**Background**

Small packing rooms bag and seal their goods in shrink film by hand. They then need a machine that shrinks the film tight. We want a compact heat shrink tunnel: a free-standing machine that carries sealed packs through moving hot air. It does no sealing. We expect to build 300 a year.

**Goals**

- Take packs up to 160 mm wide and 120 mm high, from 100 mm long and from 0.2 kg, with up to 4 kg on the machine at once. Packs must come through without help.
- Shrink the underside as well as the top and sides.
- Keep each pack in the heated chamber for at least 5 s at 5 m/min. The operator can set the speed up to at least 7 m/min.
- Let the operator set the air to any temperature up to 180 °C.
- Let the user clean the air heating and moving parts without lifting off the hood, and take up conveyor wear from outside.

**Constraints**

- At most 1,100 mm long, 520 mm wide and 1,300 mm high, and at most 100 kg.
- Packs enter between 600 and 800 mm above the floor.
- One person can move it along a level indoor floor. It must not tip when pushed sideways with 100 N at its top.
- Supply: 440 V, three phases with neutral and earth, from a 16 A IEC 60309 socket. At most 3.3 kW, shared evenly by the phases.
- A device independent of the temperature control cuts the heat before the air reaches 270 °C. Heat must not stay on when the air stops moving.
- Roof and sides of the hood stay below 65 °C in a 25 °C room.

**Design reasoning**

## What the packs and the room ask for

Five seconds at 5 m/min is 417 mm of travel. I make the chamber 508 mm long, which gives 6.1 s. It is 203 mm wide and 152 mm high above the rollers, so the largest pack has air on every side.

I design the conveyor for 5 kg, a quarter over the brief. The sideways push is 100 N × 1.15 m = 115 N m. Against 91 kg (893 N), the wheels must stand at least 130 mm from the centre line.

## Where the bulky things go

| Choice | Taken | Alternative | Why it loses |
|---|---|---|---|
| Rollers | Spun by rails under them | Free on their pins | A 0.2 kg pack gets about 0.3 × 2 N × 2.2/7 = 0.2 N of drive; the outlet curtain weighs 0.4 N |
| | | Locked on their pins | The same line of film lies on a hot roller all the way |
| Blower motor | On the roof | On a side wall | It stands out 104 mm: 456 + 104 = 560 mm wide |
| Control box | On posts over the roof | On the side | 456 + 184 = 640 mm wide |
| Wheels | Under the bed's edges, 202 mm out | Under the conveyor walls, about 135 mm out | Almost no margin against tipping |

The bed is 914 mm long, which leaves 201 mm in front of and behind the hood for handling packs.

The legs fit too closely round the wheels for braked castors. Instead, a thumb screw through the leg presses on the tread at the right front and the left rear. At 0.3 N m it pushes with 0.3 / (0.2 × 0.006) = 250 N. With an assumed friction of 0.3 the two hold 2 × 0.3 × 250 = 150 N; a 3° slope pulls with 47 N.

## Moving a light pack through a curtain

Two 08B chains carry 46 steel rollers, one on every third pin, so the pitch is 38.1 mm. A 100 mm pack always has a roller on each side of its middle.

On the loaded run, the rollers' silicone sleeves roll on two fixed spin rails. The pack therefore moves at twice the chains' speed: 2 × 17 teeth × 12.7 mm × 18 rpm = 7.8 m/min. It also overtakes the rollers, by 254 mm in the chamber, so no line of film stays on one roller. Silicone grips with about half the pack's weight, or 1 N for the lightest.

The chains' own rollers run on separate rails set 0.25 mm low, so these never lift the sleeves off the spin rails.

The gear motor gives 5 N m. I estimate that a full, dry conveyor needs 0.9 N m. The drive's current limit is 1.8 N m, which holds the force at a nip to 1.8 / 0.0346 = 52 N.

Screwed guards close off chains and sprockets on both sides, from the bed's ends to the hood. Flat sheets on the deck would stand 1.5 mm in the baffle's way when it slides out. The guards therefore slope down toward the rollers, and pass 1.5 mm under the baffle and 2.8 mm over the chains.

Two studs through the rear bed end draw the idler shaft out by up to 22 mm. That takes up 2 × 22 / 1,753 = 2.5% of chain wear.

## Getting hot air under the pack

A 160 mm wheel above the chamber draws air up through a grille and throws it outward. The air falls through three finned heaters on each side. Part enters by slots in the chamber's walls. The rest goes down beside the chains into a pan between the two runs, and rises between the rollers.

The wheel is cut from 3 mm sheet. At 2 mm its blade roots would stand at an estimated 110 MPa, where hot 304 yields at about 130. A blade's load grows with its thickness and its strength with the square of it, so 3 mm brings about 75 MPa. The wheel weighs about 0.5 kg, and its 5 N is little for the motor's ball bearings.

Six heaters of 470 W make 2.82 kW, two to a phase. Eight would draw 3.76 kW and break the limit.

The chamber's walls and roof are one baffle. With the inlet curtain and four screws out, it slides out through the rear mouth and lays wheel and heaters bare.

## Keeping the heat in, and cutting it off

Two 12 mm layers of glass-fibre felt, squeezed to 23 mm on the roof, surround the duct. With 0.05 W/m K in the felt and 10 W/m² K outside, 200 °C air gives 175 / (0.46 + 0.10) = 312 W/m² and a skin of about 56 °C. One layer would give about 76 °C.

The stainless duct hangs from the roof on four standoffs, clear of the painted shell.

The controller is limited to 200 °C. A separate three-pole cut-out opens at 240 °C and is reset by hand. Its bulb hangs 44 mm below the heater fins, in the air on its way to the packs. The heater switch is fed through the blower motor's thermal protector, so a stalled blower also stops the heat once the protector opens.

## Pieces and how to make 300 sets a year

This volume suits laser cutting and press-brake folding, with no forming tools. It asks for common gauges, bends of one inside radius where possible, and holes clear of the bends.

| Pieces | Material | Process |
|---|---|---|
| Bed sides and ends, channel walls, motor stay, legs, crossmembers, leg plates | Steel S235, 2, 3 and 6 mm | Laser, fold, weld, powder coat |
| Hood shell and ends | Steel DC01, 2 and 1.5 mm | Laser, fold, weld, powder coat |
| Guards, bottom covers, control box and cover | Steel DC01, 1.5 mm | Laser, fold, powder coat |
| Liner and its ends, collars, baffle, pan and carrier, heater brackets | Stainless 304, 1 and 1.5 mm | Laser, fold, left bare; TIG on the duct |
| Blower wheel | Stainless 304, 3 mm | One blank, blades folded, balanced |
| Rails and bridges | Steel S235 | Laser, fold bridges, weld, blacken |
| Motor bracket | Steel S235, 3 mm | Laser, fold, zinc plate |
| Shafts | Steel C45 | Turn; mill keyways or drill and tap; blacken |
| Rollers, blower spacers | Steel S235 tube | Saw, deburr; plate or blacken |
| Sleeves | Silicone tube | Cut to length |
| Curtains; insulation | Silicone on glass cloth; glass-fibre felt | Steel-rule die |
| Curtain strips; posts | Aluminium flat bar; phenolic rod | Saw and drill; turn |

The main sheets stay at 2 mm. At 3 mm the bed sides, hood shell and legs would add about 12 kg and bring the machine to 103 kg.

Chains, sprockets, bearings, castors, motors, heaters, probes and controls are bought. Clinch parts in the stainless duct are hardened A286, as ordinary ones won't press into 304.

## Order of assembly

1. Weld and coat the bed, leg frames and hood. Weld the rail frames and the duct.
2. Fit the shafts from below, then the upper rails, pan and felt. Shims fill the 1.5 mm at each side and set the rails in line with the sprockets.
3. Lay the chains with their rollers, fit the lower rails and tension the chains.
4. Fit the gear motor, then bolt on the leg frames.
5. Build the hood whole: felt, duct with heaters, blower, baffle. Screw it down from below, through holes in the bed's lower flanges.
6. Fit the wired control box, screw the cut-out's probe into the roof, and close the box.
7. Add curtains, guards and bottom covers.

## Check against the brief

| Target | Verdict |
|---|---|
| Pack 160 × 120 mm, from 100 mm long | Met at the inlet, whose flaps open 202 × 147 mm; to be tested at the outlet, where a pack over 93 mm high must also bend the curtain above its slits |
| 0.2 kg pack passes unaided; 4 kg in all | To be tested: 1 N of grip against a 0.4 N curtain; torque need is an estimate |
| Underside shrinks | To be tested |
| 5 s at 5 m/min; 7 m/min | Met: 6.1 s; 7.8 m/min |
| Air up to 180 °C | To be tested; settings reach 200 °C |
| Heat cut before 270 °C | To be tested; the cut-out is set to 240 °C |
| No heat without moving air | Missed in part: with a stalled blower the heat stays on until the protector opens, and a broken motor winding or a lost wheel doesn't trip it. A pressure switch on the wheel's draught must hold in a second contactor, in series with the first, which can stick. The switch's setting in hot, thin air has to be tested, and room found for the contactor, as the control box's rail is full |
| Hood below 65 °C | To be tested; about 56 °C by the sum above |
| Cleaning and wear take-up | Met for cleaning, as baffle, guards and bottom covers all come off with the hood in place, and for the two conveyor chains; missed for the short drive chain, which is tensioned with a bottom cover off. A sprung tensioner must take up its wear: 2.5% of its 419 mm is 10 mm, for which the slack run must be pushed in by about 27 mm. The spring and its seat have to be worked out |
| 1,100 × 520 × 1,300 mm | Met: 938 × 456 × 1,153 mm, and 960 mm long with the take-up fully out |
| 100 kg | Met: 91 kg |
| Packs enter at 600 to 800 mm | Met: 705 mm |
| One person moves it | To be tested; it rolls straight, but has to be skidded round. If one person can't do that, two wheels must swivel, in wider legs |
| 100 N sideways at the top | Met: it tips at 893 × 0.202 / 1.153 = 156 N |
| 440 V, 3.3 kW, even phases | Met for voltage and power, at about 2.9 kW; the phases are even but for blower and controls, which add about 0.1 kW to one. Whether that is even enough has to be asked of the buyer |
| 300 a year | Not shown: the processes suit it, but the hours a set takes at laser, press brake and welding have to be worked out against the shop's capacity |

Weak spots, all still open:

- The wheels don't swivel, and the grip of their thumb screws has to be tested. Until it is, the machine needs a level floor or chocks.
- The rollers stand 24 mm apart, so a finger put down between them can still reach the chains and the spin rails. Only the current limit eases a nip there, and it leaves the conveyor no more than twice its estimated torque. Whether 52 N can hurt a finger there has to be tested.
- The chain guards begin 96 mm from the centre line and stand about 3 mm above the rollers, but the chamber is open to 101 mm. A pack that runs along the baffle's wall can therefore catch on a guard's end at the outlet; the widest does so from 16 mm off centre. Whether packs drift that far has to be tested. If they do, the guards' inner corners there must be cut back at a slant.
- With the blower stopped, air under the roof can run hotter than the probes read. The pressure switch must cut the heat here too; how far the heaters' stored heat still warms that air has to be tested.
- The stress in the blower wheel's blade roots is only an estimate. The wheel needs an overspeed test.
- The gear motor's mount should ring at about 60 Hz, not far above the blower's 47 Hz. Try it on the first machine; if it shakes, bracket and stay must be made stiffer before release.

## Still air and a slack drive chain

The model that follows has neither the pressure switch with its contactor nor the drive chain's tensioner. The switch holds up its release, because people can be hurt without it. So does the tensioner, because the brief wants wear taken up from outside.

design.py (build123d, millimetres) builds the pieces and their assembly, and ends with product, the parts list, where each made piece names the folder of its shop programs. Its other words: bodies: what moves as one, the first standing still; joins: how the copies of a body hold; joints: a tree, each at 0 in the pose drawn; after: joints that move first; loose: taken away before the rest moves; couples: gears, screws, belts and cables; rolls: how it runs on the floor; cables: drawn only; order: each copy with the way it comes from, and how far; show: about six seconds of the product at work; along: threaded on before the wire is fixed; prop: only held or worked on; in_place: wound, tied or threaded where it sits; limbs: a latch, tab or flap that bends as part of its piece; carries: the load of its use; yearly: how many are made in a year; spec: the ratings, loads, sizes and flows of such a product. Part 1 of 3:

FILE: design.py
"""Heat shrink tunnel, 3 kW: a roller conveyor through a hot-air hood, on a wheeled stand."""
from collections import namedtuple
from math import asin, cos, degrees, pi, sin, sqrt, tan

from build123d import *


# Gauges; square bends have an inside radius of one thickness, the open ones of hood and guards a softer one
BRIGHT, PANEL, FRAME, WALL, PLATE, SOFT_R = 1, 1.5, 2, 3, 6, 8
CLEAR = {4: 4.5, 5: 5.5, 6: 6.6, 8: 9, 10: 11}  # clearance holes
LOOSE, WELD_GAP = 7, 0.3  # M5 holes that span the welded bed; room round a piece that is welded into a folded one
CLINCH = {4: (5.4, 7.9, 2), 5: (6.4, 8.7, 2), 6: (8.7, 11, 4)}  # self-clinching nuts: hole, body, height

# Bed; heights on bed and hood count from the deck
WIDTH, LENGTH, DECK, BED_H = 456, 914, 710, 206
SIDE_X, END_Y = WIDTH / 2, LENGTH / 2
CHANNEL_X, LIP, NOTCH = 132, 16, 88
BED_FLANGE = 28
WALL_X, WALL_H = CHANNEL_X + FRAME, 114
WALL_OUT = WALL_X + WALL
COVER_SCREWS = [(x, y) for x in (-210, 210) for y in (-300, -40, 40, 300)]
DECK_GLAND, BED_EARTH = (-190, 300), (-185, 345)
GUARD_X, GUARD_EAR, GUARD_TAB = 130, 156, 32
GUARD_KNEE, GUARD_HEM, GUARD_LOW = -58, -103, -125
GUARD_SLOPE, GUARD_REACH, GUARD_TOP = 17, 33, -16
INLET_SLOPE, INLET_REACH, INLET_TOP = 6, 24, -8  # the rear guard leaves the idler room to travel
GUARD_FOLD = 6  # the edge at the rollers is folded under
CHAIN_GUARD, CHAIN_GUARD_Y, CHAIN_GUARD_L = [(160, 0), (135, 0), (96, -3.6)], 355, 194  # it slopes down between the chain and the baffle's way out
CHAIN_GUARD_SCREWS = [(148, -70), (148, 70)]
EAR_SCREW, TAB_SCREW = (149, -81), (82, -115)
GUARD_SCREWS = [(s * x, z) for x, z in (EAR_SCREW, TAB_SCREW) for s in (-1, 1)]

# Stand
LEG_W, LEG_D, LEG_LIP, LEG_FOOT = 52, 108, 14, 62
LEG_X, LEG_Y, LEG_H = SIDE_X - LEG_W / 2, END_Y - LEG_D / 2, DECK - BED_H - LEG_FOOT
CROSS_TOP, CROSS_H = 206, 52
LEG_BOLTS = [(10, -30), (10, 30)]
WHEEL_D, WHEEL_W = 100, 42
CASTOR_H, CASTOR_TOP, CASTOR_STEM = 112, 3, 20
BRAKE_Z, BRAKE_OUT = 75, 13  # a thumb screw through the leg presses on the tread; it is drawn released

# Conveyor: ISO 606 chains 08B-1 and 06B-1, a roller on every third pin
Chain = namedtuple("Chain", "pitch roller inner over pin plate height tooth teeth links tips hub hub_l")
CARRIER = Chain(12.7, 8.51, 7.75, 11.3, 4.45, 1.6, 11.8, 7.2, 17, 138, 74.3, 45, 28)
SHORT = Chain(9.525, 6.35, 5.72, 8.53, 3.28, 1, 8.26, 5.3, 15, 44, 49.7, 34, 25)
CHAIN_X, CHAIN_Z, SHORT_X = 107, -12, -177
PITCH_R = CARRIER.pitch / 2 / sin(pi / CARRIER.teeth)
SHAFT_Y, SHAFT_Z = (CARRIER.links - CARRIER.teeth) * CARRIER.pitch / 4, CHAIN_Z - PITCH_R
PHASE = 90 / CARRIER.teeth  # from the top of the drive sprockets to the next tooth gap
ROLLER_D, ROLLER_BORE, ROLLER_L, PIN_OUT = 10, 5, 198, 23
SLEEVE_D, SLEEVE_BORE, SLEEVE_L = 14, 9, 190  # stretched 11%, of which the heat takes 4
BAR_D, SHAFT_D, END_CHAMFER = 25, 20, 1
SEAT_D = SHAFT_D - 0.02  # g7, a slip fit in bearings and sprockets
DRIVE_ENDS, DRIVE_SHOULDER = (-199, 172), CHAIN_X + CARRIER.tooth / 2 - CARRIER.hub_l
KEY_W, KEY_L, KEY_DEPTH = 6, 20, 3.5  # DIN 6885 A
KEYS_X = [SHORT_X - 10, 11 - CHAIN_X, CHAIN_X - 11]
BEARING_BOLTS, BEARING_FLANGE = 90, 12  # UCFL204
IDLER_END, IDLER_W = 164, 14  # 6204 bearing in each idler sprocket
CLIP_GROOVE, CLIP_SLOT = 19, 1.3  # DIN 471, 20 x 1.2
TAKE_UP, TAKE_UP_X, TAKE_UP_L, TAKE_UP_OUT = 22, 154, 100, 19
ENTRY, SLOT_PLAY = 22, 0.8  # the idler shaft comes up into its slot this far inboard
# The loaded rollers roll on two spin rails, so they drive the pack at twice the chains' speed. The chains' own rollers run on the chain rails.
RAIL_H, RAIL_L, SPIN_X, SPIN_L, RAIL_RAMP = 18, 650, 60, 730, (24, 3)
SPIN_TOP, SPIN_DROP = CHAIN_Z - SLEEVE_D / 2, 2.5  # the upper chain rails lie a little low, and never lift the rollers
UPPER_RAIL, LOWER_RAIL = SPIN_TOP + SPIN_DROP, SHAFT_Z - PITCH_R - CARRIER.roller / 2
SHIM = 1.5  # a side, between the channel walls and what is screwed to them: room for the welded bed (2), two bends (0.5) and the paint
BRIDGE_X = WALL_X - SHIM
BRIDGE_TOP, BRIDGE_H, BRIDGE_TAB, BRIDGE_SCREW = -5.5, 45, 24, (14, -17.5)  # heights from the top of the chain rails
PAN_X, PAN_L, PAN_FLOOR, PAN_END = 128, 455, -55, -26  # the tunnel's floor lies between the runs
BRIDGE_Y, PAN_FLANGE, PAN_SCREWS = PAN_L / 2 + 0.5, 22, [(y, -79) for y in (-150, 150)]
SHORT_C, MOTOR_DROP = (SHORT.links - SHORT.teeth) * SHORT.pitch / 2, 100
SHORT_TILT = asin(MOTOR_DROP / SHORT_C)
MOTOR_X, MOTOR_Y, MOTOR_Z = -160, SHORT_C * cos(SHORT_TILT) - SHAFT_Y, SHAFT_Z - MOTOR_DROP
GEAR_BOX, GEAR_OFFSET, GEAR_PCD, GEAR_SHAFT = 80, 15, 94, 12  # 80 mm gearhead
GEAR_SCREWS = [(x * GEAR_PCD / sqrt(8), y * GEAR_PCD / sqrt(8) - GEAR_OFFSET) for x in (-1, 1) for y in (-1, 1)]
BRACKET_BOLTS, BRACKET_Z = (-24, 24), -99
STAY_Y, STAY_Z, STAY_W, STAY_TOP = 60, -185, 32, -171  # the bracket's third bolt lies beside the gearhead, low down

# Hood
HOOD_L, HOOD_H, SHOULDER = 512, 260, 40
HOOD_Y, HOOD_IN = HOOD_L / 2, HOOD_L / 2 - PANEL
HOOD_FLANGE, DRIVER_HOLE = 24, 14  # a long key reaches the hood screws through the bed's flanges
HOOD_SCREWS = [(x, y) for x in (-212, 212) for y in (-200, 0, 200)]
WOOL, WOOL_L, WOOL_SQUEEZE = 12, 2 * HOOD_IN, 1  # two layers all round the duct, one under the pan
ROOF_WOOL, SHOULDER_WOOL = 366, 33
LINER_X, LINER_H, LINER_SHOULDER, LINER_L = 202, 235, 25, WOOL_L - 2 * (2 * WOOL + BRIGHT)
DUCT_FLOOR, FLOOR_WOOL = 2 * WOOL - WOOL_SQUEEZE, LINER_X - PAN_X
LINER_SCREWS, STANDOFF_D = [(x, y) for x in (-70, 70) for y in (-110, 110)], 7.1  # the liner hangs from the roof, and touches no other painted steel
BAFFLE_X, BAFFLE_H, BAFFLE_L, BAFFLE_PLAY = 102.5, 148, 508, 0.5  # the chamber is 508 x 203 x 152 above the rollers
MOUTH_X, MOUTH_H, COLLAR_L = BAFFLE_X + BAFFLE_PLAY + BRIGHT, BAFFLE_H + BRIGHT, 2 * WOOL - 1
BAFFLE_SCREW_X = 80
BAFFLE_SCREWS = [(x * BAFFLE_SCREW_X, y * ((LINER_L + COLLAR_L) / 2 + BRIGHT)) for y in (-1, 1) for x in (-1, 1)]
AIR_SLOT, AIR_PITCH, AIR_SLOTS, AIR_L, AIR_Z = 4, 30, 14, 96, 60  # all below the heaters
HEATER_REACH, HEATER_Z, HEATER_L, HEATER_GROW = (17, 46, 75), 132, 370, 5  # side by side across the duct, from the liner's wall
HEATER_Y, HEATER_STUD = (HEATER_L + HEATER_GROW) / 2, (12, 24)
FAN_D, FAN_EYE, FAN_H, FAN_GAP = 160, 110, 28, 3  # about 220 m3 an hour, which the heaters warm by 55 K
FAN_Z, BLADES, BLADE_SWEEP = BAFFLE_H + FAN_GAP + FAN_H, 8, 28
FAN_T, FAN_RELIEF = 3, 6  # the wheel's gauge, and the radius of the relief at each blade's root
GRILLE_SLOT, GRILLE_PITCH, GRILLE_RIB = 8, 11, 4
FAN_SHAFT, FAN_SEAT, FAN_FLAT, FAN_THREAD = 12, 8, 0.8, 11  # the motor's shaft ends in a flatted seat and M6
BLOWER_D, BLOWER_PCD = 115, 132
BLOWER_FEET = [(x * BLOWER_PCD / sqrt(8), y * BLOWER_PCD / sqrt(8)) for x in (-1, 1) for y in (-1, 1)]
SPACER_D, SPACER_BORE, SPACER_H = 12, 7, 48  # room for the motor's cooling disc
FAN_SHOULDER = HOOD_H + SPACER_H - FAN_Z
PROBES, PROBE_L = [(108, -10), (108, 40)], 200  # thermocouple and the cut-out's bulb, in the air that has passed the heaters
BULB_L, BULB_STEM = 60, 185  # the whole bulb hangs well below the fins, in the air that goes on to the rollers
ROOF_EARTH, LINER_EARTH = (-100, 25), (-120, -110)
CLIP_SCREW, CLIP_REACH = (-161, 232), 13  # keeps the bed's cables clear of the inlet
CURTAIN_W, CURTAIN_H, CURTAIN_T, SLIT_W = 330, 188, 0.5, 2
FLAP_W, FLAP_H = 89, 88
SLITS = [(-FLAP_W, FLAP_H), (0, 102), (FLAP_W, FLAP_H)]
INLET_FLAP_W, INLET_FLAP_H = 101, 144  # these two flaps fill the mouth, and swing in through it
INLET_SLITS = [(x, INLET_FLAP_H) for x in (-INLET_FLAP_W, 0, INLET_FLAP_W)]
STRIP_L, STRIP_W, STRIP_T, STRIP_Z, STRIP_SCREWS = 334, 15, 3, 178, (-112, 112)

# Control box; places on it count from the middle of its underside
BOX_W, BOX_D, BOX_H, BOX_Y, BOX_FLANGE = 378, 184, 142, -156, 27
BOX_LIP = 16  # stiffens the top of front and back
POST_D, POST_H, POST_X, POST_Y = 25, 41, 160, 62
POSTS = [(x, y) for x in (-POST_X, POST_X) for y in (-POST_Y, POST_Y)]
CONDUITS, CONDUIT_NECK, CONDUIT_BORE = [(-POST_X, 0), (POST_X, 0)], 20, 16
BOX_SCREWS = [(y, z) for y in (-74, 74) for z in (13, 128)]
CONTROLLER, MAIN_SWITCH, KNOB = (-128, 78), (128, 78), (58, 102)
ROCKERS = [(x, 44) for x in (-58, 0, 58)]  # heater, blower, conveyor
CONTROLLER_CUT, ROCKER_CUT, SWITCH_SCREWS, POT_TAB = 45.3, (22, 28.5), 36, 7.8  # IEC 61554 48 x 48, and the units' cut-outs
Bush = namedtuple("Bush", "cord hole flats panel head high length")
CORD_BUSH, LEAD_BUSH, CORE = Bush(6.8, 12, 10.8, 2.4, 15, 6.4, 16), Bush(3.8, 8, 7.3, 1.6, 11, 4.8, 12), 2.4
CORD_BUSHES, LEAD_BUSHES = [(-66, -58), (-46, -48)], [(20, -48), (-50, 72), (-70, 72)]
SEAL_HOLES = [*[Vector(4, 0).rotate(Axis.Z, 120 * k) for k in range(3)], Vector()]  # three phases round an earth
DIN_Y, DIN_L, DIN_SCREWS = 21, 296, (-100, 100)  # TS35 x 7.5 rail
BOX_EARTH, BOX_GLAND, CUT_OUT = (80, -50), (-111, 29), (110, 70)  # the gland is in line with the cord's poles, and the cut-out is reset at the back
CAPILLARY_BUSH = (165, CUT_OUT[1])  # in the back wall, clear of the rail's units, so that the cut-out's stiff probe passes straight through
RISER_X, RISER_Z = (-98, 70), 50  # above this height the cores keep to the right of the controller and to the left of the cut-out
CORD_D, CORD_R, CORD_LOOP = 11, 55, (30, 175)  # the supply cord, the radius of its loop on the roof and the centre of its last turn
PACK, PACK_Y, PACK_RUN = (120, 80, 60), 310, 700  # a pack at the inlet, behind the hood

X, Y, Z = Vector(1, 0, 0), Vector(0, 1, 0), Vector(0, 0, 1)
UP = (Align.CENTER, Align.CENTER, Align.MIN)
DOWN = (Align.CENTER, Align.CENTER, Align.MAX)


def on(point, normal, x_dir=None):
    """A place at a point, with its z along the normal."""
    return Plane(origin=point, x_dir=x_dir, z_dir=normal).location


def copies(piece, places):
    return [place * piece for place in places]


def both_sides(half):
    """A symmetric run of points from its left half."""
    return [*half, *[(-x, y) for x, y in reversed(half)]]


def folded(points, t, radii=None):
    """Section of a folded sheet: the points follow one face, and the metal lies to their right."""
    points = [Vector(p) for p in points]
    normals = [(b - a).normalized().cross(Z) for a, b in zip(points, points[1:])]
    middle = [p + (a + b) * t / 2 / (1 + a.dot(b)) for p, a, b in zip(points, normals[:1] + normals, normals + normals[-1:])]
    with BuildSketch() as section:
        with BuildLine():
            FilletPolyline(*middle, radius=[r + t / 2 for r in radii] if radii else 1.5 * t)
        trace(line_width=t)
    return section.sketch


# ---------------------------------------------------------------- stand

def make_leg():
    x, y = LEG_W / 2, LEG_D / 2
    with BuildPart() as leg:
        with BuildSketch():  # a lipped channel, open toward the other leg
            add(folded([(-x, y - LEG_LIP), (-x, y), (x, y), (x, -y), (-x, -y), (-x, LEG_LIP - y)], FRAME))
        extrude(amount=LEG_H)
        with Locations(on((0, LEG_D / 2, BRAKE_Z - LEG_FOOT), Y)):
            Hole(CLINCH[6][0] / 2, FRAME)
    return leg.part


def make_crossmember():
    with BuildPart() as member:
        with BuildSketch(Plane.YZ):
            add(folded(both_sides([(-LEG_D / 2, -CROSS_H), (-LEG_D / 2, 0)]), FRAME))
        extrude(amount=SIDE_X - LEG_W, both=True)
        Box(WIDTH - 2 * (FRAME + WELD_GAP), LEG_D - 2 * (LEG_LIP + WELD_GAP), FRAME, align=DOWN)  # tongues that reach into the legs
    return member.part


def leg_plate(holes, d):
    with BuildPart() as plate:
        with BuildSketch():
            with Locations((WELD_GAP, 0)):  # it lies against the leg's web
                RectangleRounded(LEG_W - 2 * (FRAME + WELD_GAP), LEG_D - 2 * (FRAME + WELD_GAP), 3)
            with Locations(*holes):
                Circle(d / 2, mode=Mode.SUBTRACT)
        extrude(amount=PLATE)
    return plate.part


def make_leg_top_plate():
    return leg_plate(LEG_BOLTS, CLEAR[8])


def make_leg_foot_plate():
    return leg_plate([(0, 0)], CLEAR[10])


# ---------------------------------------------------------------- bed

def bed_side(gland):
    """The right side; the left one is turned half round, and takes the motor cable's gland."""
    with BuildPart() as side:
        with BuildSketch(Plane.XZ):
            add(folded([(CHANNEL_X, -LIP), (CHANNEL_X, 0), (SIDE_X, 0), (SIDE_X, -BED_H), (SIDE_X - BED_FLANGE, -BED_H)], FRAME))
        extrude(amount=END_Y - FRAME, both=True)
        with Locations(*HOOD_SCREWS):
            Hole(LOOSE / 2, FRAME)
        with Locations(*[(x, s * CHAIN_GUARD_Y + y) for x, y in CHAIN_GUARD_SCREWS for s in (-1, 1)]):
            Hole(CLINCH[4][0] / 2, FRAME)
        with Locations(*[(x, y, -BED_H) for x, y in HOOD_SCREWS]):
            Hole(DRIVER_HOLE / 2, FRAME)
        with Locations(*[(x, y, -BED_H) for x, y in COVER_SCREWS]):
            Hole(CLINCH[5][0] / 2, FRAME)
        with Locations(*[(LEG_X + x, s * LEG_Y + y, -BED_H) for x, y in LEG_BOLTS for s in (-1, 1)]):
            Hole(CLEAR[8] / 2, FRAME)
        if gland:
            with Locations(-Vector(DECK_GLAND)):
                Hole(20.2 / 2, FRAME)
    return side.part


def make_right_bed_side():
    return bed_side(gland=False)


def make_left_bed_side():
    return bed_side(gland=True)


def bed_end(take_up):
    with BuildPart() as end:
        with BuildSketch(Plane.XZ) as outline:
            Rectangle(WIDTH, BED_H, align=(Align.CENTER, Align.MAX))
            Rectangle(2 * CHANNEL_X, NOTCH, align=(Align.CENTER, Align.MAX), mode=Mode.SUBTRACT)
            fillet(outline.vertices(), 2 * FRAME)
            with Locations(*GUARD_SCREWS):
                Circle(CLINCH[4][0] / 2, mode=Mode.SUBTRACT)
            if take_up:
                with Locations((-TAKE_UP_X, SHAFT_Z), (TAKE_UP_X, SHAFT_Z)):
                    Circle(CLEAR[8] / 2, mode=Mode.SUBTRACT)
        extrude(amount=-FRAME)
    return end.part


def make_bed_end():
    return bed_end(take_up=False)


def make_rear_bed_end():
    """The take-up bolts come out through it"""
    return bed_end(take_up=True)


def make_channel_wall():
    """Carries shafts and rails. Both shafts come up from below through open slots"""
    with BuildPart() as wall:
        with BuildSketch(Plane.YZ):
            with Locations((0, -WALL_H)):
                Rectangle(LENGTH - 2 * FRAME, WALL_H - 2 * FRAME, align=(Align.CENTER, Align.MIN))
            for y, width in ((-SHAFT_Y, SHAFT_D + 6), (SHAFT_Y - ENTRY, SHAFT_D + SLOT_PLAY)):
                with Locations((y, SHAFT_Z + (SLOT_PLAY - WALL_H) / 2)):
                    SlotCenterToCenter(WALL_H, width, rotation=90, mode=Mode.SUBTRACT)
            with Locations((SHAFT_Y + (TAKE_UP - ENTRY) / 2, SHAFT_Z + SLOT_PLAY / 2)):  # the idler shaft lies on its lower edge
                SlotCenterToCenter(TAKE_UP + ENTRY, SHAFT_D + SLOT_PLAY, mode=Mode.SUBTRACT)
            with Locations(*[(s * BEARING_BOLTS / 2 - SHAFT_Y, SHAFT_Z) for s in (-1, 1)]):
                Circle(CLEAR[10] / 2, mode=Mode.SUBTRACT)
            with Locations(*PAN_SCREWS, *[(s * (BRIDGE_Y + way * BRIDGE_SCREW[0]), z + BRIDGE_SCREW[1]) for s in (-1, 1) for way, z in ((1, UPPER_RAIL), (-1, LOWER_RAIL))]):
                Circle(CLEAR[5] / 2, mode=Mode.SUBTRACT)
            with Locations(*[(MOTOR_Y + y, BRACKET_Z) for y in BRACKET_BOLTS]):
                Circle(CLEAR[6] / 2, mode=Mode.SUBTRACT)
        extrude(amount=WALL / 2, both=True)
    return wall.part


def rail(length):
    """A bar on edge, ramped at both ends"""
    (run, drop), end = RAIL_RAMP, -length / 2
    with BuildPart() as bar:
        with BuildSketch(Plane.YZ):
            Polygon(*both_sides([(end + run, 0), (end, -drop), (end, 2 * drop - RAIL_H), (end + run, -RAIL_H)]), align=None)
        extrude(amount=PLATE / 2, both=True)
    return bar.part


def make_chain_rail():
    """It stands between the chain's inner plates, and so guides it sideways."""
    return rail(RAIL_L)


def make_spin_rail():
    return rail(SPIN_L)


def rail_slots(play):
    """Where the four rails cross a sheet; the top of the chain rails is at 0."""
    with BuildSketch() as slots:
        with Locations(*both_sides([(-CHAIN_X, -RAIL_H), (-SPIN_X, -SPIN_DROP - RAIL_H)])):
            Rectangle(PLATE + play, RAIL_H, align=(Align.CENTER, Align.MIN))
    return slots.sketch


def make_rail_bridge():
    """Two of these hold the rails of a run between the channel walls"""
    with BuildPart() as bridge:
        with BuildSketch(Plane.XY.offset(BRIDGE_TOP)):
            add(folded(both_sides([(BRIDGE_X, BRIDGE_TAB), (BRIDGE_X, 0)]), FRAME))
        extrude(amount=-BRIDGE_H)
        with BuildSketch(Plane.XZ):
            add(rail_slots(WELD_GAP))
        extrude(amount=-FRAME, mode=Mode.SUBTRACT)
        with Locations(on((0, *BRIDGE_SCREW), X)):
            Hole(CLEAR[5] / 2)
    return bridge.part

def make_heat_pan():
    """Turns the air that comes down beside the chains up between the rollers. It lies on its felt, clear of the walls"""
    top, relief = DUCT_FLOOR - 0.5, 3.5 * BRIGHT
    with BuildPart() as pan:
        with BuildSketch(Plane.XZ):
            add(folded(both_sides([(PAN_X, top), (PAN_X, PAN_FLOOR)]), BRIGHT))
        extrude(amount=PAN_L / 2, both=True)
        with Locations((0, 0, PAN_FLOOR)), GridLocations(0, PAN_L, 1, 2):
            Box(2 * PAN_X, 2 * relief, 2 * relief, mode=Mode.SUBTRACT)
        with BuildSketch(Plane.YZ):
            add(folded(both_sides([(PAN_L / 2, PAN_END), (PAN_L / 2, PAN_FLOOR)]), BRIGHT))
        extrude(amount=PAN_X - relief, both=True)
        with BuildSketch(Plane.XZ), Locations((0, UPPER_RAIL)):
            add(rail_slots(1))
        extrude(amount=PAN_L, both=True, mode=Mode.SUBTRACT)
    return pan.part


def make_pan_carrier():
    """Holds the pan and its felt up against the rails"""
    top = PAN_FLOOR - WOOL
    with BuildPart() as carrier:
        with BuildSketch(Plane.XZ):
            add(folded(both_sides([(-BRIDGE_X, top - PAN_FLANGE), (-BRIDGE_X, top)]), BRIGHT))
        extrude(amount=PAN_L / 2, both=True)
        with Locations(*[on((0, y, z), X) for y, z in PAN_SCREWS]):
            Hole(CLEAR[5] / 2)
    return carrier.part


def make_bottom_cover():
    """Two halves shut the drive in, each with a tongue between the legs"""
    with BuildPart() as cover:
        with BuildSketch() as outline:
            with Locations((0, -1)):
                Rectangle(WIDTH - 14, END_Y - LEG_D - 4, align=(Align.CENTER, Align.MAX))
                Rectangle(2 * (SIDE_X - LEG_W - 2), END_Y - 2, align=(Align.CENTER, Align.MAX))
            fillet(outline.vertices(), 3)
            with Locations(*[(x, y) for x, y in COVER_SCREWS if y < 0]):
                Circle(LOOSE / 2, mode=Mode.SUBTRACT)
            with Locations((-70, MOTOR_Y)), GridLocations(16, 0, 8, 1):  # air for the gear motor
                SlotOverall(60, 6, rotation=90, mode=Mode.SUBTRACT)
        extrude(amount=-PANEL)
    return cover.part

def end_guard(slope, reach, top):
    ear_top, nose = GUARD_KNEE - 4, 1.5 * PANEL
    with BuildPart() as guard:
        with BuildSketch(Plane.YZ):
            add(folded([(-PANEL, GUARD_HEM), (-PANEL, GUARD_KNEE), (slope, top), (reach - nose, top)], PANEL, [SOFT_R, SOFT_R]))
            with BuildLine():
                fold = CenterArc((reach - nose, top - nose), nose - PANEL / 2, 90, -180)
                PolarLine(fold @ 1, GUARD_FOLD, 180)
            trace(line_width=PANEL)
        extrude(amount=GUARD_X, both=True)
        with BuildSketch(Plane.XZ) as ears:
            with Locations((0, ear_top)):
                Rectangle(2 * GUARD_EAR, ear_top - GUARD_HEM, align=(Align.CENTER, Align.MAX))
            chamfer(ears.vertices(), 4)
            with Locations((0, GUARD_LOW)), GridLocations(2 * TAB_SCREW[0], 0, 2, 1):
                RectangleRounded(GUARD_TAB, GUARD_TAB, 2, align=(Align.CENTER, Align.MIN))
        extrude(amount=PANEL)
        with Locations(*[on((x, 0, z), Y) for x, z in GUARD_SCREWS]):
            Hole(CLEAR[4] / 2, PANEL)
    return guard.part


def make_end_guard():
    return end_guard(GUARD_SLOPE, GUARD_REACH, GUARD_TOP)


def make_inlet_guard():
    return end_guard(INLET_SLOPE, INLET_REACH, INLET_TOP)


def make_chain_guard():
    """Shuts in a chain between hood and bed end. The baffle slides out over it"""
    with BuildPart() as guard:
        with BuildSketch(Plane.XZ):
            add(folded(CHAIN_GUARD, PANEL, [SOFT_R]))
        extrude(amount=CHAIN_GUARD_L / 2, both=True)
        fillet(guard.edges().filter_by(Axis.Z).group_by(Axis.X)[-1], 3)
        with Locations(*CHAIN_GUARD_SCREWS):
            Hole(CLEAR[4] / 2)
    return guard.part


def make_motor_bracket():
    """Its slots tension the short chain"""
    step, face, low = 2 - WALL_H, MOTOR_X - WALL, MOTOR_Z - GEAR_OFFSET - GEAR_BOX / 2
    side, tip = GEAR_BOX / 2 + 2, STAY_Y + STAY_W / 2
    with BuildPart() as bracket:
        with BuildSketch(Plane.XZ):
            add(folded([(-WALL_OUT, BRACKET_Z + 12), (-WALL_OUT, step - WALL), (MOTOR_X, step - WALL), (MOTOR_X, low)], WALL))
        extrude(amount=side, both=True)
        with BuildSketch(Plane.YZ.offset(face)):  # the ear that bears on the stay
            Polygon((side, low), (tip, low), (tip, STAY_TOP), (side, STAY_TOP + tip - side), align=None)
            with Locations((STAY_Y, STAY_Z)):
                SlotCenterToCenter(8, CLEAR[6], mode=Mode.SUBTRACT)
        extrude(amount=WALL)
        with BuildSketch(Plane.YZ.offset(-WALL_OUT)):
            with Locations(*[(y, BRACKET_Z) for y in BRACKET_BOLTS]):
                SlotCenterToCenter(8, CLEAR[6])
        extrude(amount=-WALL, mode=Mode.SUBTRACT)
        with Locations(on((face, 0, MOTOR_Z), X)):
            Hole(26 / 2, WALL)
        with Locations(*[on((face, y, MOTOR_Z + z), X) for y, z in GEAR_SCREWS]):
            Hole(CLEAR[5] / 2, WALL)
    return bracket.part


def make_motor_stay():
    """Ties the foot of the motor bracket to the bed's flange, so that the motor can't swing on the channel wall"""
    face, seat = MOTOR_X - WALL, FRAME - BED_H
    with BuildPart() as stay:
        with BuildSketch(Plane.XZ):
            add(folded([(face, STAY_TOP), (face, seat), (3 * FRAME - SIDE_X, seat)], WALL))
        extrude(amount=STAY_W / 2, both=True)
        with BuildSketch(Plane.YZ.offset(face)), Locations((0, STAY_Z)):
            SlotCenterToCenter(4, CLEAR[6], rotation=90)  # takes up the welded bed's height
        extrude(amount=-WALL, mode=Mode.SUBTRACT)
    return stay.part


# ---------------------------------------------------------------- conveyor

def stepped_shaft(left, right, shoulder):
    with BuildPart() as shaft:
        with Locations((0, 0, left)):
            Cylinder(SEAT_D / 2, right - left, align=UP)
        chamfer(shaft.edges().filter_by(GeomType.CIRCLE), END_CHAMFER)
        Cylinder(BAR_D / 2, 2 * shoulder)
    return shaft.part


def make_drive_shaft():
    with BuildPart() as shaft:
        add(stepped_shaft(*DRIVE_ENDS, DRIVE_SHOULDER))
        with BuildSketch(Plane.YZ.offset(SHAFT_D / 2 - KEY_DEPTH)):  # keyways in one line keep the rollers square
            with Locations(*[(0, x) for x in KEYS_X]):
                SlotOverall(KEY_L, KEY_W, rotation=90)
        extrude(amount=KEY_W, mode=Mode.SUBTRACT)
    return shaft.part


def make_idler_shaft():
    with BuildPart() as shaft:
        add(stepped_shaft(-IDLER_END, IDLER_END, CHAIN_X - IDLER_W / 2))
        with BuildSketch(Plane.XY.offset(CHAIN_X + IDLER_W / 2)):
            Circle(BAR_D / 2)
            Circle(CLIP_GROOVE / 2, mode=Mode.SUBTRACT)
        groove = extrude(amount=CLIP_SLOT, mode=Mode.SUBTRACT)
        mirror(groove, about=Plane.XY, mode=Mode.SUBTRACT)
        with Locations(*[on((0, 0, s * TAKE_UP_X), X) for s in (-1, 1)]):
            Hole(8 / 2)  # tapped M8 for the take-up bolts
    return shaft.part


def tube(outside, bore, length):
    with BuildPart() as piece:
        Cylinder(outside / 2, length)
        Hole(bore / 2)
    return piece.part


def make_roller():
    return tube(ROLLER_D, ROLLER_BORE, ROLLER_L)


def make_roller_sleeve():
    return tube(SLEEVE_D, SLEEVE_BORE, SLEEVE_L)


# ---------------------------------------------------------------- hood

HOOD_OUTLINE = [(-SIDE_X, 0), (-SIDE_X, HOOD_H - SHOULDER), (SHOULDER - SIDE_X, HOOD_H)]
LINER_CORNER = [(-LINER_X, LINER_H - LINER_SHOULDER), (LINER_SHOULDER - LINER_X, LINER_H)]
ROOF_POSTS = [(x, BOX_Y + y) for x, y in POSTS]
ROOF_CONDUITS = [(x, BOX_Y + y) for x, y in CONDUITS]
ROOF_NUTS = [*ROOF_POSTS, *BLOWER_FEET, *PROBES]


def roof_holes(probe, hanger, play):
    """What passes through shell, wool and liner alike"""
    with BuildSketch() as holes:
        Circle(FAN_SHAFT / 2 + 3)
        with Locations(*ROOF_CONDUITS):
            Circle((CONDUIT_NECK + play) / 2)
        with Locations(*PROBES):
            Circle(probe / 2)
        with Locations(*LINER_SCREWS):
            Circle(hanger / 2)
    return holes.sketch


def make_hood_shell():
    """Of the frame's gauge, as its roof carries blower and control box"""
    with BuildPart() as shell:
        with BuildSketch(Plane.XZ):
            add(folded(both_sides([(HOOD_FLANGE - SIDE_X, 0), *HOOD_OUTLINE]), FRAME, [FRAME, *4 * [SOFT_R], FRAME]))
        extrude(amount=HOOD_IN, both=True)
        with BuildSketch(Plane.XY.offset(HOOD_H)):
            add(roof_holes(CLINCH[6][0], STANDOFF_D, 0.6))
            with Locations(*ROOF_POSTS, *BLOWER_FEET):
                Circle(CLINCH[6][0] / 2)
            with Locations(CLIP_SCREW):
                Circle(CLINCH[4][0] / 2)
        extrude(amount=-FRAME, mode=Mode.SUBTRACT)
        with Locations(*HOOD_SCREWS):
            Hole(CLINCH[5][0] / 2, FRAME)
    return shell.part


def make_hood_end():
    with BuildPart() as end:
        with BuildSketch(Plane.XZ) as outline:
            Polygon(*reversed(both_sides(HOOD_OUTLINE)), align=None)
            Rectangle(2 * MOUTH_X, 2 * MOUTH_H, mode=Mode.SUBTRACT)
            fillet(outline.vertices().filter_by_position(Axis.Y, -1, MOUTH_H + 1), 2 * FRAME)
            fillet(outline.vertices().filter_by_position(Axis.Y, HOOD_H - SHOULDER, HOOD_H), SOFT_R + FRAME)
            with Locations(*[(x, STRIP_Z) for x in STRIP_SCREWS]):
                Circle(CLINCH[4][0] / 2, mode=Mode.SUBTRACT)
        extrude(amount=-PANEL)
    return end.part


def make_liner():
    """Roof, walls and floors of the duct"""
    with BuildPart() as liner:
        with BuildSketch(Plane.XZ):
            add(folded(both_sides([(2 * BRIGHT - PAN_X, DUCT_FLOOR), (-LINER_X, DUCT_FLOOR), *LINER_CORNER]), BRIGHT))
        extrude(amount=LINER_L / 2, both=True)
        with BuildSketch(Plane.XY.offset(LINER_H)):
            add(roof_holes(6, CLEAR[5], 2))
        extrude(amount=-BRIGHT, mode=Mode.SUBTRACT)
        with Locations(*[on((0, y * (HEATER_Y + HEATER_STUD[0]), HEATER_Z + z * HEATER_STUD[1]), X) for y in (-1, 1) for z in (-1, 1)]):
            Hole(4 / 2)  # self-clinching studs M4
    return liner.part


ARCH_R, SILL = 2, 2  # the top of the collar's feet, which stay clear of the deck


def arch_outline(skin):
    """It follows the collar's outer face, or lies one skin further in."""
    return both_sides([(skin - MOUTH_X, MOUTH_H - skin), (skin - MOUTH_X, SILL - skin), (-LINER_X, SILL - skin), *LINER_CORNER])


def arch(t, skin):
    """Shuts an end of the duct between baffle and liner"""
    with BuildPart() as end:
        with BuildSketch(Plane.XZ) as outline:
            Polygon(*reversed(arch_outline(skin)), align=None)
            fillet(outline.vertices(), ARCH_R)
        extrude(amount=-t)
    return end.part


def make_liner_end():
    return arch(BRIGHT, skin=BRIGHT)


def make_end_insulation():
    return arch(WOOL, skin=0)


def make_mouth_collar():
    """Covers the felt's edge, and takes the baffle"""
    with BuildPart() as collar:
        with BuildSketch(Plane.XZ):
            add(folded(both_sides([(ARCH_R - LINER_X, SILL), (-MOUTH_X, SILL), (-MOUTH_X, MOUTH_H)]), BRIGHT))
        extrude(amount=COLLAR_L / 2, both=True)
        with GridLocations(2 * BAFFLE_SCREW_X, 0, 2, 1):
            Hole(CLINCH[5][0] / 2)
    return collar.part


def make_roof_insulation():
    with BuildPart() as mat:
        with BuildSketch():
            Rectangle(ROOF_WOOL, WOOL_L)
            add(roof_holes(14, 12, -0.6), mode=Mode.SUBTRACT)
        extrude(amount=WOOL)
    return mat.part


def wool_strip(width, length):
    with BuildPart() as mat:
        Box(width, length, WOOL, align=UP)
    return mat.part


def side_wool(depth):
    """Lies this far from the liner's wall, and follows its shoulder up to the roof's mats"""
    knee = Vector(LINER_X + depth, LINER_H - LINER_SHOULDER + depth * tan(pi / 8))
    with BuildPart() as mat:
        with BuildSketch(Plane.XZ):
            add(folded([(knee.X, FRAME), knee, knee + Y.rotate(Axis.Z, 45) * (SHOULDER_WOOL + depth)], WOOL, [WOOL + depth]))
        extrude(amount=WOOL_L / 2, both=True)
    return mat.part


def make_inner_insulation():
    return side_wool(0)


def make_outer_insulation():
    return side_wool(WOOL)


def make_floor_insulation():
    return wool_strip(FLOOR_WOOL, LINER_L)


def make_pan_insulation():
    return wool_strip(2 * WALL_X, 2 * BRIDGE_Y)


def make_air_baffle():
    """Air leaves the chamber by its roof, and returns by its slots and under its edges.
    It slides out through the rear mouth, and so lays heaters and wheel bare"""
    with BuildPart() as baffle:
        with BuildSketch(Plane.XZ):
            add(folded(both_sides([(-BAFFLE_X, 0), (-BAFFLE_X, BAFFLE_H)]), BRIGHT))
        extrude(amount=BAFFLE_L / 2, both=True)
        with BuildSketch(Plane.YZ):
            with Locations((0, AIR_Z)), GridLocations(AIR_PITCH, 0, AIR_SLOTS, 1):
                SlotOverall(AIR_L, AIR_SLOT, rotation=90)
        extrude(amount=BAFFLE_X, both=True, mode=Mode.SUBTRACT)
        with BuildSketch(Plane.XY.offset(BAFFLE_H)):
            for x in [k * GRILLE_PITCH for k in range(-4, 5)]:  # the grille under the wheel's eye
                length = round(sqrt(FAN_EYE**2 / 4 - x**2) - GRILLE_RIB / 2)
                with Locations((x, 0)), GridLocations(0, length + GRILLE_RIB, 1, 2):
                    SlotOverall(length, GRILLE_SLOT, rotation=90)
            with Locations(*BAFFLE_SCREWS):
                Circle(LOOSE / 2)
        extrude(amount=-BRIGHT, mode=Mode.SUBTRACT)
    return baffle.part


def make_heater_bracket():
    """Hangs on two studs of the liner"""
    stud_y, stud_z = HEATER_STUD
    with BuildPart() as bracket:
        with BuildSketch():
            add(folded([(HEATER_REACH[-1] + 15, 0), (0, 0), (0, stud_y + 10)], PANEL))
        extrude(amount=stud_z + 10, both=True)
        with Locations(*[on((x, 0, 0), Y) for x in HEATER_REACH]):
            Hole(14.5 / 2, PANEL)  # M14 x 1.5 glands
        with Locations(*[on((0, stud_y, s * stud_z), X) for s in (-1, 1)]):
            Hole(CLEAR[5] / 2, PANEL)  # M4, with room to line the heaters up
    return bracket.part


def make_blower_wheel():
    """One blank, whose blades are folded down and lean back. The baffle's roof is its shroud"""
    root, tip = X * FAN_EYE / 2, (X * FAN_D / 2).rotate(Axis.Z, BLADE_SWEEP)
    fold = root - tip
    with BuildPart() as blade:
        with BuildSketch(Plane(tip, x_dir=Z.cross(fold), z_dir=fold)):
            add(folded([(0, 0), (3 * FAN_T, 0), (3 * FAN_T, -FAN_H)], FAN_T))
        extrude(amount=fold.length - FAN_RELIEF)
    with BuildPart() as wheel:
        with BuildSketch():
            Polygon(*[corner.rotate(Axis.Z, 360 * k / BLADES) for k in range(BLADES) for corner in (root, tip)], align=None)
            with PolarLocations(FAN_EYE / 2, BLADES):
                Circle(FAN_RELIEF, mode=Mode.SUBTRACT)
        extrude(amount=-FAN_T)
        with PolarLocations(0, BLADES):
            add(blade.part)
        add(make_flat_shaft(FAN_SEAT + 0.1, -FAN_T, 0, FAN_FLAT), mode=Mode.SUBTRACT)
    return wheel.part


def make_blower_spacer():
    return tube(SPACER_D, SPACER_BORE, SPACER_H)


def slit_sheet(slits):
    with BuildPart() as curtain:
        with BuildSketch(Plane.XZ):
            with Locations((0, BRIGHT)):
                Rectangle(CURTAIN_W, CURTAIN_H, align=(Align.CENTER, Align.MIN))
            for x, height in slits:
                with Locations((x, 0)):
                    SlotOverall(2 * height, SLIT_W, rotation=90, mode=Mode.SUBTRACT)
            with Locations(*[(x, STRIP_Z) for x in STRIP_SCREWS]):
                Circle(CLEAR[4] / 2, mode=Mode.SUBTRACT)
        extrude(amount=CURTAIN_T)
    return curtain.part


def make_curtain():
    return slit_sheet(SLITS)


def make_inlet_curtain():
    return slit_sheet(INLET_SLITS)


def make_curtain_strip():
    with BuildPart() as strip:
        Box(STRIP_L, STRIP_W, STRIP_T, align=UP)
        with Locations(*[(x, 0) for x in STRIP_SCREWS]):
            Hole(CLEAR[4] / 2)
    return strip.part


# ---------------------------------------------------------------- control box

def make_post():
    return tube(POST_D, CLEAR[6], POST_H)


def bush_hole(bush):
    with BuildSketch() as hole:
        Circle(bush.hole / 2)
        Rectangle(2 * bush.hole, bush.flats, mode=Mode.INTERSECT)
    return hole.sketch


def make_control_box():
    x, y, top = BOX_W / 2 - PANEL, BOX_D / 2, BOX_H - PANEL
    flat = x - 2 * PANEL
    with BuildPart() as box:
        with BuildSketch(Plane.YZ):
            add(folded(both_sides([(y - BOX_LIP, top), (y, top), (y, 0)]), PANEL))
        extrude(amount=flat, both=True)
        with BuildSketch(Plane.XY.offset(3 * PANEL)):  # flanges for the cover
            with PolarLocations(0, 2):
                add(folded(both_sides([(-x, y - BOX_FLANGE), (-x, y)]), PANEL))
        extrude(amount=top - 6 * PANEL)
        with Locations(*[on((0, *place), X) for place in BOX_SCREWS]):
            Hole(CLINCH[4][0] / 2)
        with BuildSketch(Plane.XZ.offset(y)):  # front
            with Locations(CONTROLLER):
                Rectangle(CONTROLLER_CUT, CONTROLLER_CUT)
            with Locations(*ROCKERS):
                Rectangle(*ROCKER_CUT)
            with Locations(KNOB):
                Circle(7.3 / 2)
                with Locations((POT_TAB, 0)):
                    Circle(3 / 2)
            with Locations(MAIN_SWITCH):
                Circle(10 / 2)
                with GridLocations(SWITCH_SCREWS, SWITCH_SCREWS, 2, 2):
                    Circle(CLEAR[4] / 2)
        extrude(amount=-PANEL, mode=Mode.SUBTRACT)
        with BuildSketch(Plane.XZ.offset(-y)):  # back, with its vents
            with Locations(BOX_GLAND):
                Circle(20.2 / 2)
            with Locations(CUT_OUT):
                Circle(10.2 / 2)
            with Locations(CAPILLARY_BUSH):
                add(bush_hole(CORD_BUSH))
            with Locations((0, BOX_H - 36)), GridLocations(28, 0, 10, 1):
                SlotOverall(30, 3, rotation=90)
        extrude(amount=PANEL, mode=Mode.SUBTRACT)
        with BuildSketch():  # floor
            for hole, places in ((bush_hole(CORD_BUSH), CORD_BUSHES), (bush_hole(LEAD_BUSH), LEAD_BUSHES)):
                with Locations(*places):
                    add(hole)
            for d, places in ((CLEAR[6], POSTS), (CONDUIT_NECK + 0.6, CONDUITS), (CLINCH[4][0], [(x, DIN_Y) for x in DIN_SCREWS])):
                with Locations(*places):
                    Circle(d / 2)
        extrude(amount=PANEL, mode=Mode.SUBTRACT)
    return box.part

def make_box_cover():
    with BuildPart() as cover:
        with BuildSketch(Plane.XZ):
            add(folded(both_sides([(-BOX_W / 2, 0), (-BOX_W / 2, BOX_H)]), PANEL))
        extrude(amount=BOX_D / 2 + 1, both=True)
        with Locations(*[on((0, *place), X) for place in BOX_SCREWS]):
            Hole(CLEAR[4] / 2)
    return cover.part


# ---------------------------------------------------------------- bought: fasteners

FLATS = {4: 7, 5: 8, 6: 10, 8: 13, 10: 16, 14: 21}


def make_nut(d, height, flats=None):
    with BuildPart() as nut:
        with BuildSketch():
            RegularPolygon((flats or FLATS[d]) / 2, 6, major_radius=False)
            Circle(d / 2, mode=Mode.SUBTRACT)
        extrude(amount=height)
    return nut.part


FLANGE_NUTS = {4: (7, 4.6, 10, 0.8), 5: (8, 5, 11.8, 1), 6: (10, 6, 14.2, 1.1), 8: (13, 8, 17.9, 1.2), 10: (15, 10, 21.8, 1.5)}


def make_flange_nut(d):
    """The teeth under its flange lock it; they are left off"""
    flats, height, flange, edge = FLANGE_NUTS[d]
    with BuildPart() as nut:
        add([make_nut(d, height, flats), make_rod(flange, 0, edge)])
        with Locations((0, 0, edge)):
            Cone(flange / 2, flats / 2 - 0.1, 0.22 * (flange - flats), align=UP)
        Hole(d / 2)
    return nut.part


SPRING_WASHERS = {5: (9.2, 5.6, 1.2), 6: (11.8, 6.8, 1.6)}  # DIN 127 B, pressed flat: outside, bore, thickness


def make_spring_washer(d):
    outside, bore, t = SPRING_WASHERS[d]
    with BuildPart() as washer:
        add(make_ring(outside, bore, 0, t))
        Box(outside, 0.4, 3 * t, align=(Align.MIN, Align.CENTER, Align.CENTER), mode=Mode.SUBTRACT)
    return washer.part


LOCK_T = {4: 0.5, 5: 0.6}  # serrated washers DIN 6798 A, pressed flat


def make_lock_washer(d):
    """Its teeth bite into the screw's head and the sheet; they are left off"""
    return make_ring(2 * d, d + 0.3, 0, LOCK_T[d])


def make_bolt(d, length):
    with BuildPart() as bolt:
        with BuildSketch():
            RegularPolygon(FLATS[d] / 2, 6, major_radius=False)
        extrude(amount={6: 4, 8: 5.3, 10: 6.4}[d])
        Cylinder(d / 2, length, align=DOWN)
    return bolt.part


def make_cap_screw(d, length):
    with BuildPart() as screw:
        Cylinder(0.75 * d + 0.5, d, align=UP)
        Cylinder(d / 2, length, align=DOWN)
        with BuildSketch(Plane.XY.offset(d)):
            RegularPolygon((d - 1) / 2, 6, major_radius=False)
        extrude(amount=-d / 2, mode=Mode.SUBTRACT)
    return screw.part


PAN_HEADS = {4: (8, 3.1), 5: (9.5, 3.7)}


def make_pan_screw(d, length):
    head, height = PAN_HEADS[d]
    with BuildPart() as screw:
        Cylinder(head / 2, height, align=UP)
        fillet(screw.edges().sort_by(Axis.Z)[-1], 0.6 * height)
        Cylinder(d / 2, length, align=DOWN)
        with Locations((0, 0, height)), PolarLocations(0, 2, angular_range=180):
            Box(d, d / 5, height, mode=Mode.SUBTRACT)
    return screw.part


def make_rod(d, low, high):
    with BuildPart() as rod:
        with Locations((0, 0, low)):
            Cylinder(d / 2, high - low, align=UP)
    return rod.part


def make_ring(outside, bore, low, high):
    with BuildPart() as ring:
        add(make_rod(outside, low, high))
        Hole(bore / 2, abs(low) + abs(high))
    return ring.part

def make_clinch_nut(d):
    hole, body, height = CLINCH[d]
    with BuildPart() as nut:
        add([make_ring(body, d, 0, height), make_ring(hole, d, -0.9, 0)])
    return nut.part


def make_weld_stud():
    with BuildPart() as stud:
        add(make_rod(5.5, 0, 1))
        chamfer(stud.edges().sort_by(Axis.Z)[-1], 0.25)
        add([make_rod(3.54, 0, 2), make_rod(4, 2, 10)])  # neck and thread
        chamfer(stud.edges().sort_by(Axis.Z)[-1], 0.42)
    return stud.part


def make_key():
    with BuildPart() as key:
        with BuildSketch():
            SlotOverall(KEY_L, KEY_W)
        extrude(amount=KEY_W)
    return key.part


def make_circlip():
    inner, lug, width, gap = CLIP_GROOVE / 2, 4, 2.6, 3.6
    across = (gap + lug) / 2
    with BuildPart() as clip:
        with BuildSketch() as flat:
            with Locations((0, 0.2 * width)):
                Circle(inner + 0.8 * width)  # off centre: the ring thins toward its lugs
            with Locations((-across, -0.6 * inner), (across, -0.6 * inner)):
                Rectangle(lug, inner + lug, align=(Align.CENTER, Align.MAX))
            Circle(inner + lug, mode=Mode.INTERSECT)
            Circle(inner, mode=Mode.SUBTRACT)
            Rectangle(gap, inner + 2 * lug, align=(Align.CENTER, Align.MAX), mode=Mode.SUBTRACT)
            fillet(flat.vertices(), 0.15 * width)
            with Locations((0, -sqrt((inner + lug - 2) ** 2 - across**2))), GridLocations(2 * across, 0, 2, 1):
                Circle(1, mode=Mode.SUBTRACT)  # for the pliers
        extrude(amount=1.2)
    return clip.part


# ---------------------------------------------------------------- bought: castors and drive

def make_castor_fork():
    axle = WHEEL_D / 2 - CASTOR_H
    with BuildPart() as fork:
        with BuildSketch(Plane.YZ):
            Rectangle(LEG_D - 12, 50, align=(Align.CENTER, Align.MAX))
            with Locations((0, axle)):
                Circle(32)
            make_hull()
        extrude(amount=WHEEL_W / 2 + 2.5, both=True)
        with Locations((0, 0, -CASTOR_TOP)):
            Box(WHEEL_W + 1, LEG_D, CASTOR_H, align=DOWN, mode=Mode.SUBTRACT)
        with Locations(on((0, 0, axle), X)):
            Cylinder(5, WHEEL_W + 5)
        Cylinder(10 / 2, CASTOR_STEM, align=UP)  # M10; the leg keeps the fork from turning
    return fork.part


def make_castor_wheel():
    with BuildPart() as wheel:
        Cylinder(WHEEL_D / 2, WHEEL_W)
        fillet(wheel.edges().filter_by(GeomType.CIRCLE), 3)
        for z in (-WHEEL_W / 6, WHEEL_W / 6):
            add(make_ring(WHEEL_D + 2, WHEEL_D - 8, z - 1.5, z + 1.5), mode=Mode.SUBTRACT)  # tread grooves
        Hole(10.3 / 2)
    return wheel.part


def make_brake_screw():
    """Its knurl is left off"""
    with BuildPart() as screw:
        add([make_rod(6, -20, 0), make_rod(12, 0, 10), make_rod(24, 10, 15)])
    return screw.part


def chain_pins(chain, phase):
    """Pin centres of a loop round two like sprockets on the x axis; the first lies `phase` degrees before the top of the left one."""
    r, run = chain.pitch / 2 / sin(pi / chain.teeth), (chain.links - chain.teeth) / 2
    pins = []
    for k in range(chain.links):
        lower, s = divmod((k - phase * chain.teeth / 360) % chain.links, chain.links / 2)
        turn = max(s - run, 0) * 2 * pi / chain.teeth
        pin = Vector((min(s, run) - run / 2) * chain.pitch + r * sin(turn), r * cos(turn))
        pins.append(-pin if lower else pin)
    return pins


ROLLER_PINS = chain_pins(CARRIER, PHASE)[2::3]  # every third pin is extended


def make_chain(chain, phase, extended=()):
    """Rollers, extended pins, and inner and outer plates in turn."""
    pins = chain_pins(chain, phase)
    links = [on((a + b) / 2, Z, b - a) for a, b in zip(pins, pins[1:] + pins[:1])]
    solids = copies(make_rod(chain.roller, -chain.inner / 2, chain.inner / 2), map(Pos, pins))
    solids += copies(make_rod(chain.pin, chain.over / 2, PIN_OUT), map(Pos, extended))
    for places, near, far in ((links[::2], chain.inner / 2, chain.over / 2), (links[1::2], chain.over / 2, chain.over / 2 + chain.plate)):
        with BuildPart() as link:
            with BuildSketch(Plane.XY.offset(near), Plane.XY.offset(-far)) as plates:
                Rectangle(chain.pitch + chain.height, chain.height)
                chamfer(plates.vertices(), 0.32 * chain.height)
            extrude(amount=far - near)
        solids += copies(link.part, places)
    return Part() + solids


def toothed_disc(chain):
    """A tooth gap points along +x."""
    r, seat = chain.pitch / 2 / sin(pi / chain.teeth), 0.505 * chain.roller
    with BuildPart() as disc:
        with BuildSketch():
            Circle(chain.tips / 2)
            with PolarLocations(r, chain.teeth):
                Circle(seat, mode=Mode.SUBTRACT)
                Polygon((-seat / 2, seat * cos(pi / 6)), (-seat / 2, -seat * cos(pi / 6)), (seat, -2 * seat * cos(pi / 6)), (seat, 2 * seat * cos(pi / 6)), align=None, mode=Mode.SUBTRACT)
        extrude(amount=chain.tooth / 2, both=True)
    return disc.part


def make_sprocket(chain, bore, keyed=True):
    with BuildPart() as sprocket:
        add([toothed_disc(chain), make_rod(chain.hub, 0, chain.hub_l - chain.tooth / 2)])
        Hole(bore / 2)
        if keyed:
            Box(bore / 2 + 2.8, KEY_W, 2 * chain.hub_l, align=(Align.MIN, Align.CENTER, Align.CENTER), mode=Mode.SUBTRACT)
        with Locations(on((0, 0, chain.hub_l / 2), Y)):
            Cylinder(6 / 2, chain.hub, align=UP, mode=Mode.SUBTRACT)  # M6 set screw
    return sprocket.part


def make_idler_sprocket():
    with BuildPart() as sprocket:
        add(toothed_disc(CARRIER))
        Cylinder(52 / 2, IDLER_W - 1)
        Hole(29.1 / 2)
    return sprocket.part


GRUBS = [Rot(0, 0, angle) * on((SHAFT_D / 2 + 6, 0, 29), X) for angle in (30, 150)]


def make_flange_bearing():
    with BuildPart() as housing:
        with BuildSketch():
            Circle(30)
            with GridLocations(BEARING_BOLTS, 0, 2, 1):
                Circle(11.5)
            make_hull()
        extrude(amount=BEARING_FLANGE)
        Cylinder(28, 25.5, align=UP)
        Hole(28.3 / 2)
        with GridLocations(BEARING_BOLTS, 0, 2, 1):
            Hole(12 / 2)
    return housing.part


def make_flange_bearing_ring():
    with BuildPart() as ring:
        add(make_ring(28.2, SHAFT_D, 2.3, 33.3))
        add(copies(make_rod(6, -8, 0), GRUBS), mode=Mode.SUBTRACT)
    return ring.part


def make_gear_motor():
    """The output shaft stands on the origin and points along +z."""
    with BuildPart() as motor:
        with BuildSketch():
            with Locations((0, -GEAR_OFFSET)):
                RectangleRounded(GEAR_BOX, GEAR_BOX, 5)
        extrude(amount=-45)
        with Locations((0, -GEAR_OFFSET, -45)):
            Cylinder(34, 110, align=DOWN)
        Cylinder(25 / 2, 2, align=UP)
        Hole(GEAR_SHAFT / 2 + 0.05, 30)
        with Locations(*GEAR_SCREWS):
            Hole(5 / 2, 12)
    return motor.part


def make_flat_shaft(d, low, high, flat=1, flat_l=25):
    """A motor's or potentiometer's shaft, with its flat toward +x."""
    with BuildPart() as shaft:
        add(make_rod(d, low, high))
        with Locations((d - flat, 0, high)):
            Box(d, d, flat_l, align=DOWN, mode=Mode.SUBTRACT)
    return shaft.part


# ---------------------------------------------------------------- bought: heat and air

def make_heater():
    with BuildPart() as heater:
        with Locations((0, 0, 0), (0, 0, HEATER_L - 5)):
            add(make_nut(8, 5, 19))
        add([make_rod(14, -15, 0), make_rod(8.5, 0, HEATER_L), make_rod(14, HEATER_L, HEATER_L + 15)])
        with Locations(*[(0, 0, z) for z in range(17, HEATER_L - 15, 16)]):
            Cylinder(26 / 2, 0.5)  # every third fin
    return heater.part


def make_heater_ends(d, near, far):
    """What stands on both ends of a heater: ceramic beads, then terminal pins."""
    with BuildPart() as ends:
        add([make_rod(d, -far, -near), make_rod(d, HEATER_L + near, HEATER_L + far)])
    return ends.part


def make_blower_motor():
    """The ears lie on z = 0 and the shaft points along +z."""
    with BuildPart() as motor:
        add(make_rod(BLOWER_D, -50, 28))
        fillet(motor.edges().filter_by(GeomType.CIRCLE), 8)
        add(make_rod(30, -56, 34))
        with BuildSketch():
            Circle(BLOWER_D / 2 + 2)
            with PolarLocations(BLOWER_PCD / 2 - 6, 4, start_angle=45):
                RectangleRounded(28, 16, 5)
            with Locations(*BLOWER_FEET):
                Circle(CLEAR[6] / 2, mode=Mode.SUBTRACT)
        extrude(amount=-3)
        with Locations((BLOWER_D / 2 + 8, 0, -24)):
            Box(24, 44, 32)  # terminal box with the run capacitor
        Hole(FAN_SHAFT / 2 + 0.05, 40)
    return motor.part


def make_blower_shaft():
    """With the disc that throws off the heat which creeps up to the bearing."""
    with BuildPart() as shaft:
        add([make_rod(FAN_SHAFT, -39, FAN_SHOULDER), make_rod(64, SPACER_H - 9, SPACER_H - 7)])
        add([make_flat_shaft(FAN_SEAT, FAN_SHOULDER, FAN_SHOULDER + FAN_T - 0.2, FAN_FLAT), make_rod(6, FAN_SHOULDER, FAN_SHOULDER + FAN_THREAD)])
    return shaft.part


def make_probe(d=4, length=PROBE_L):
    with BuildPart() as probe:
        add([make_nut(4, 5, 10), make_rod(5, 0, 20), make_rod(6, -9, 0), make_rod(d, -length, 0)])
    return probe.part
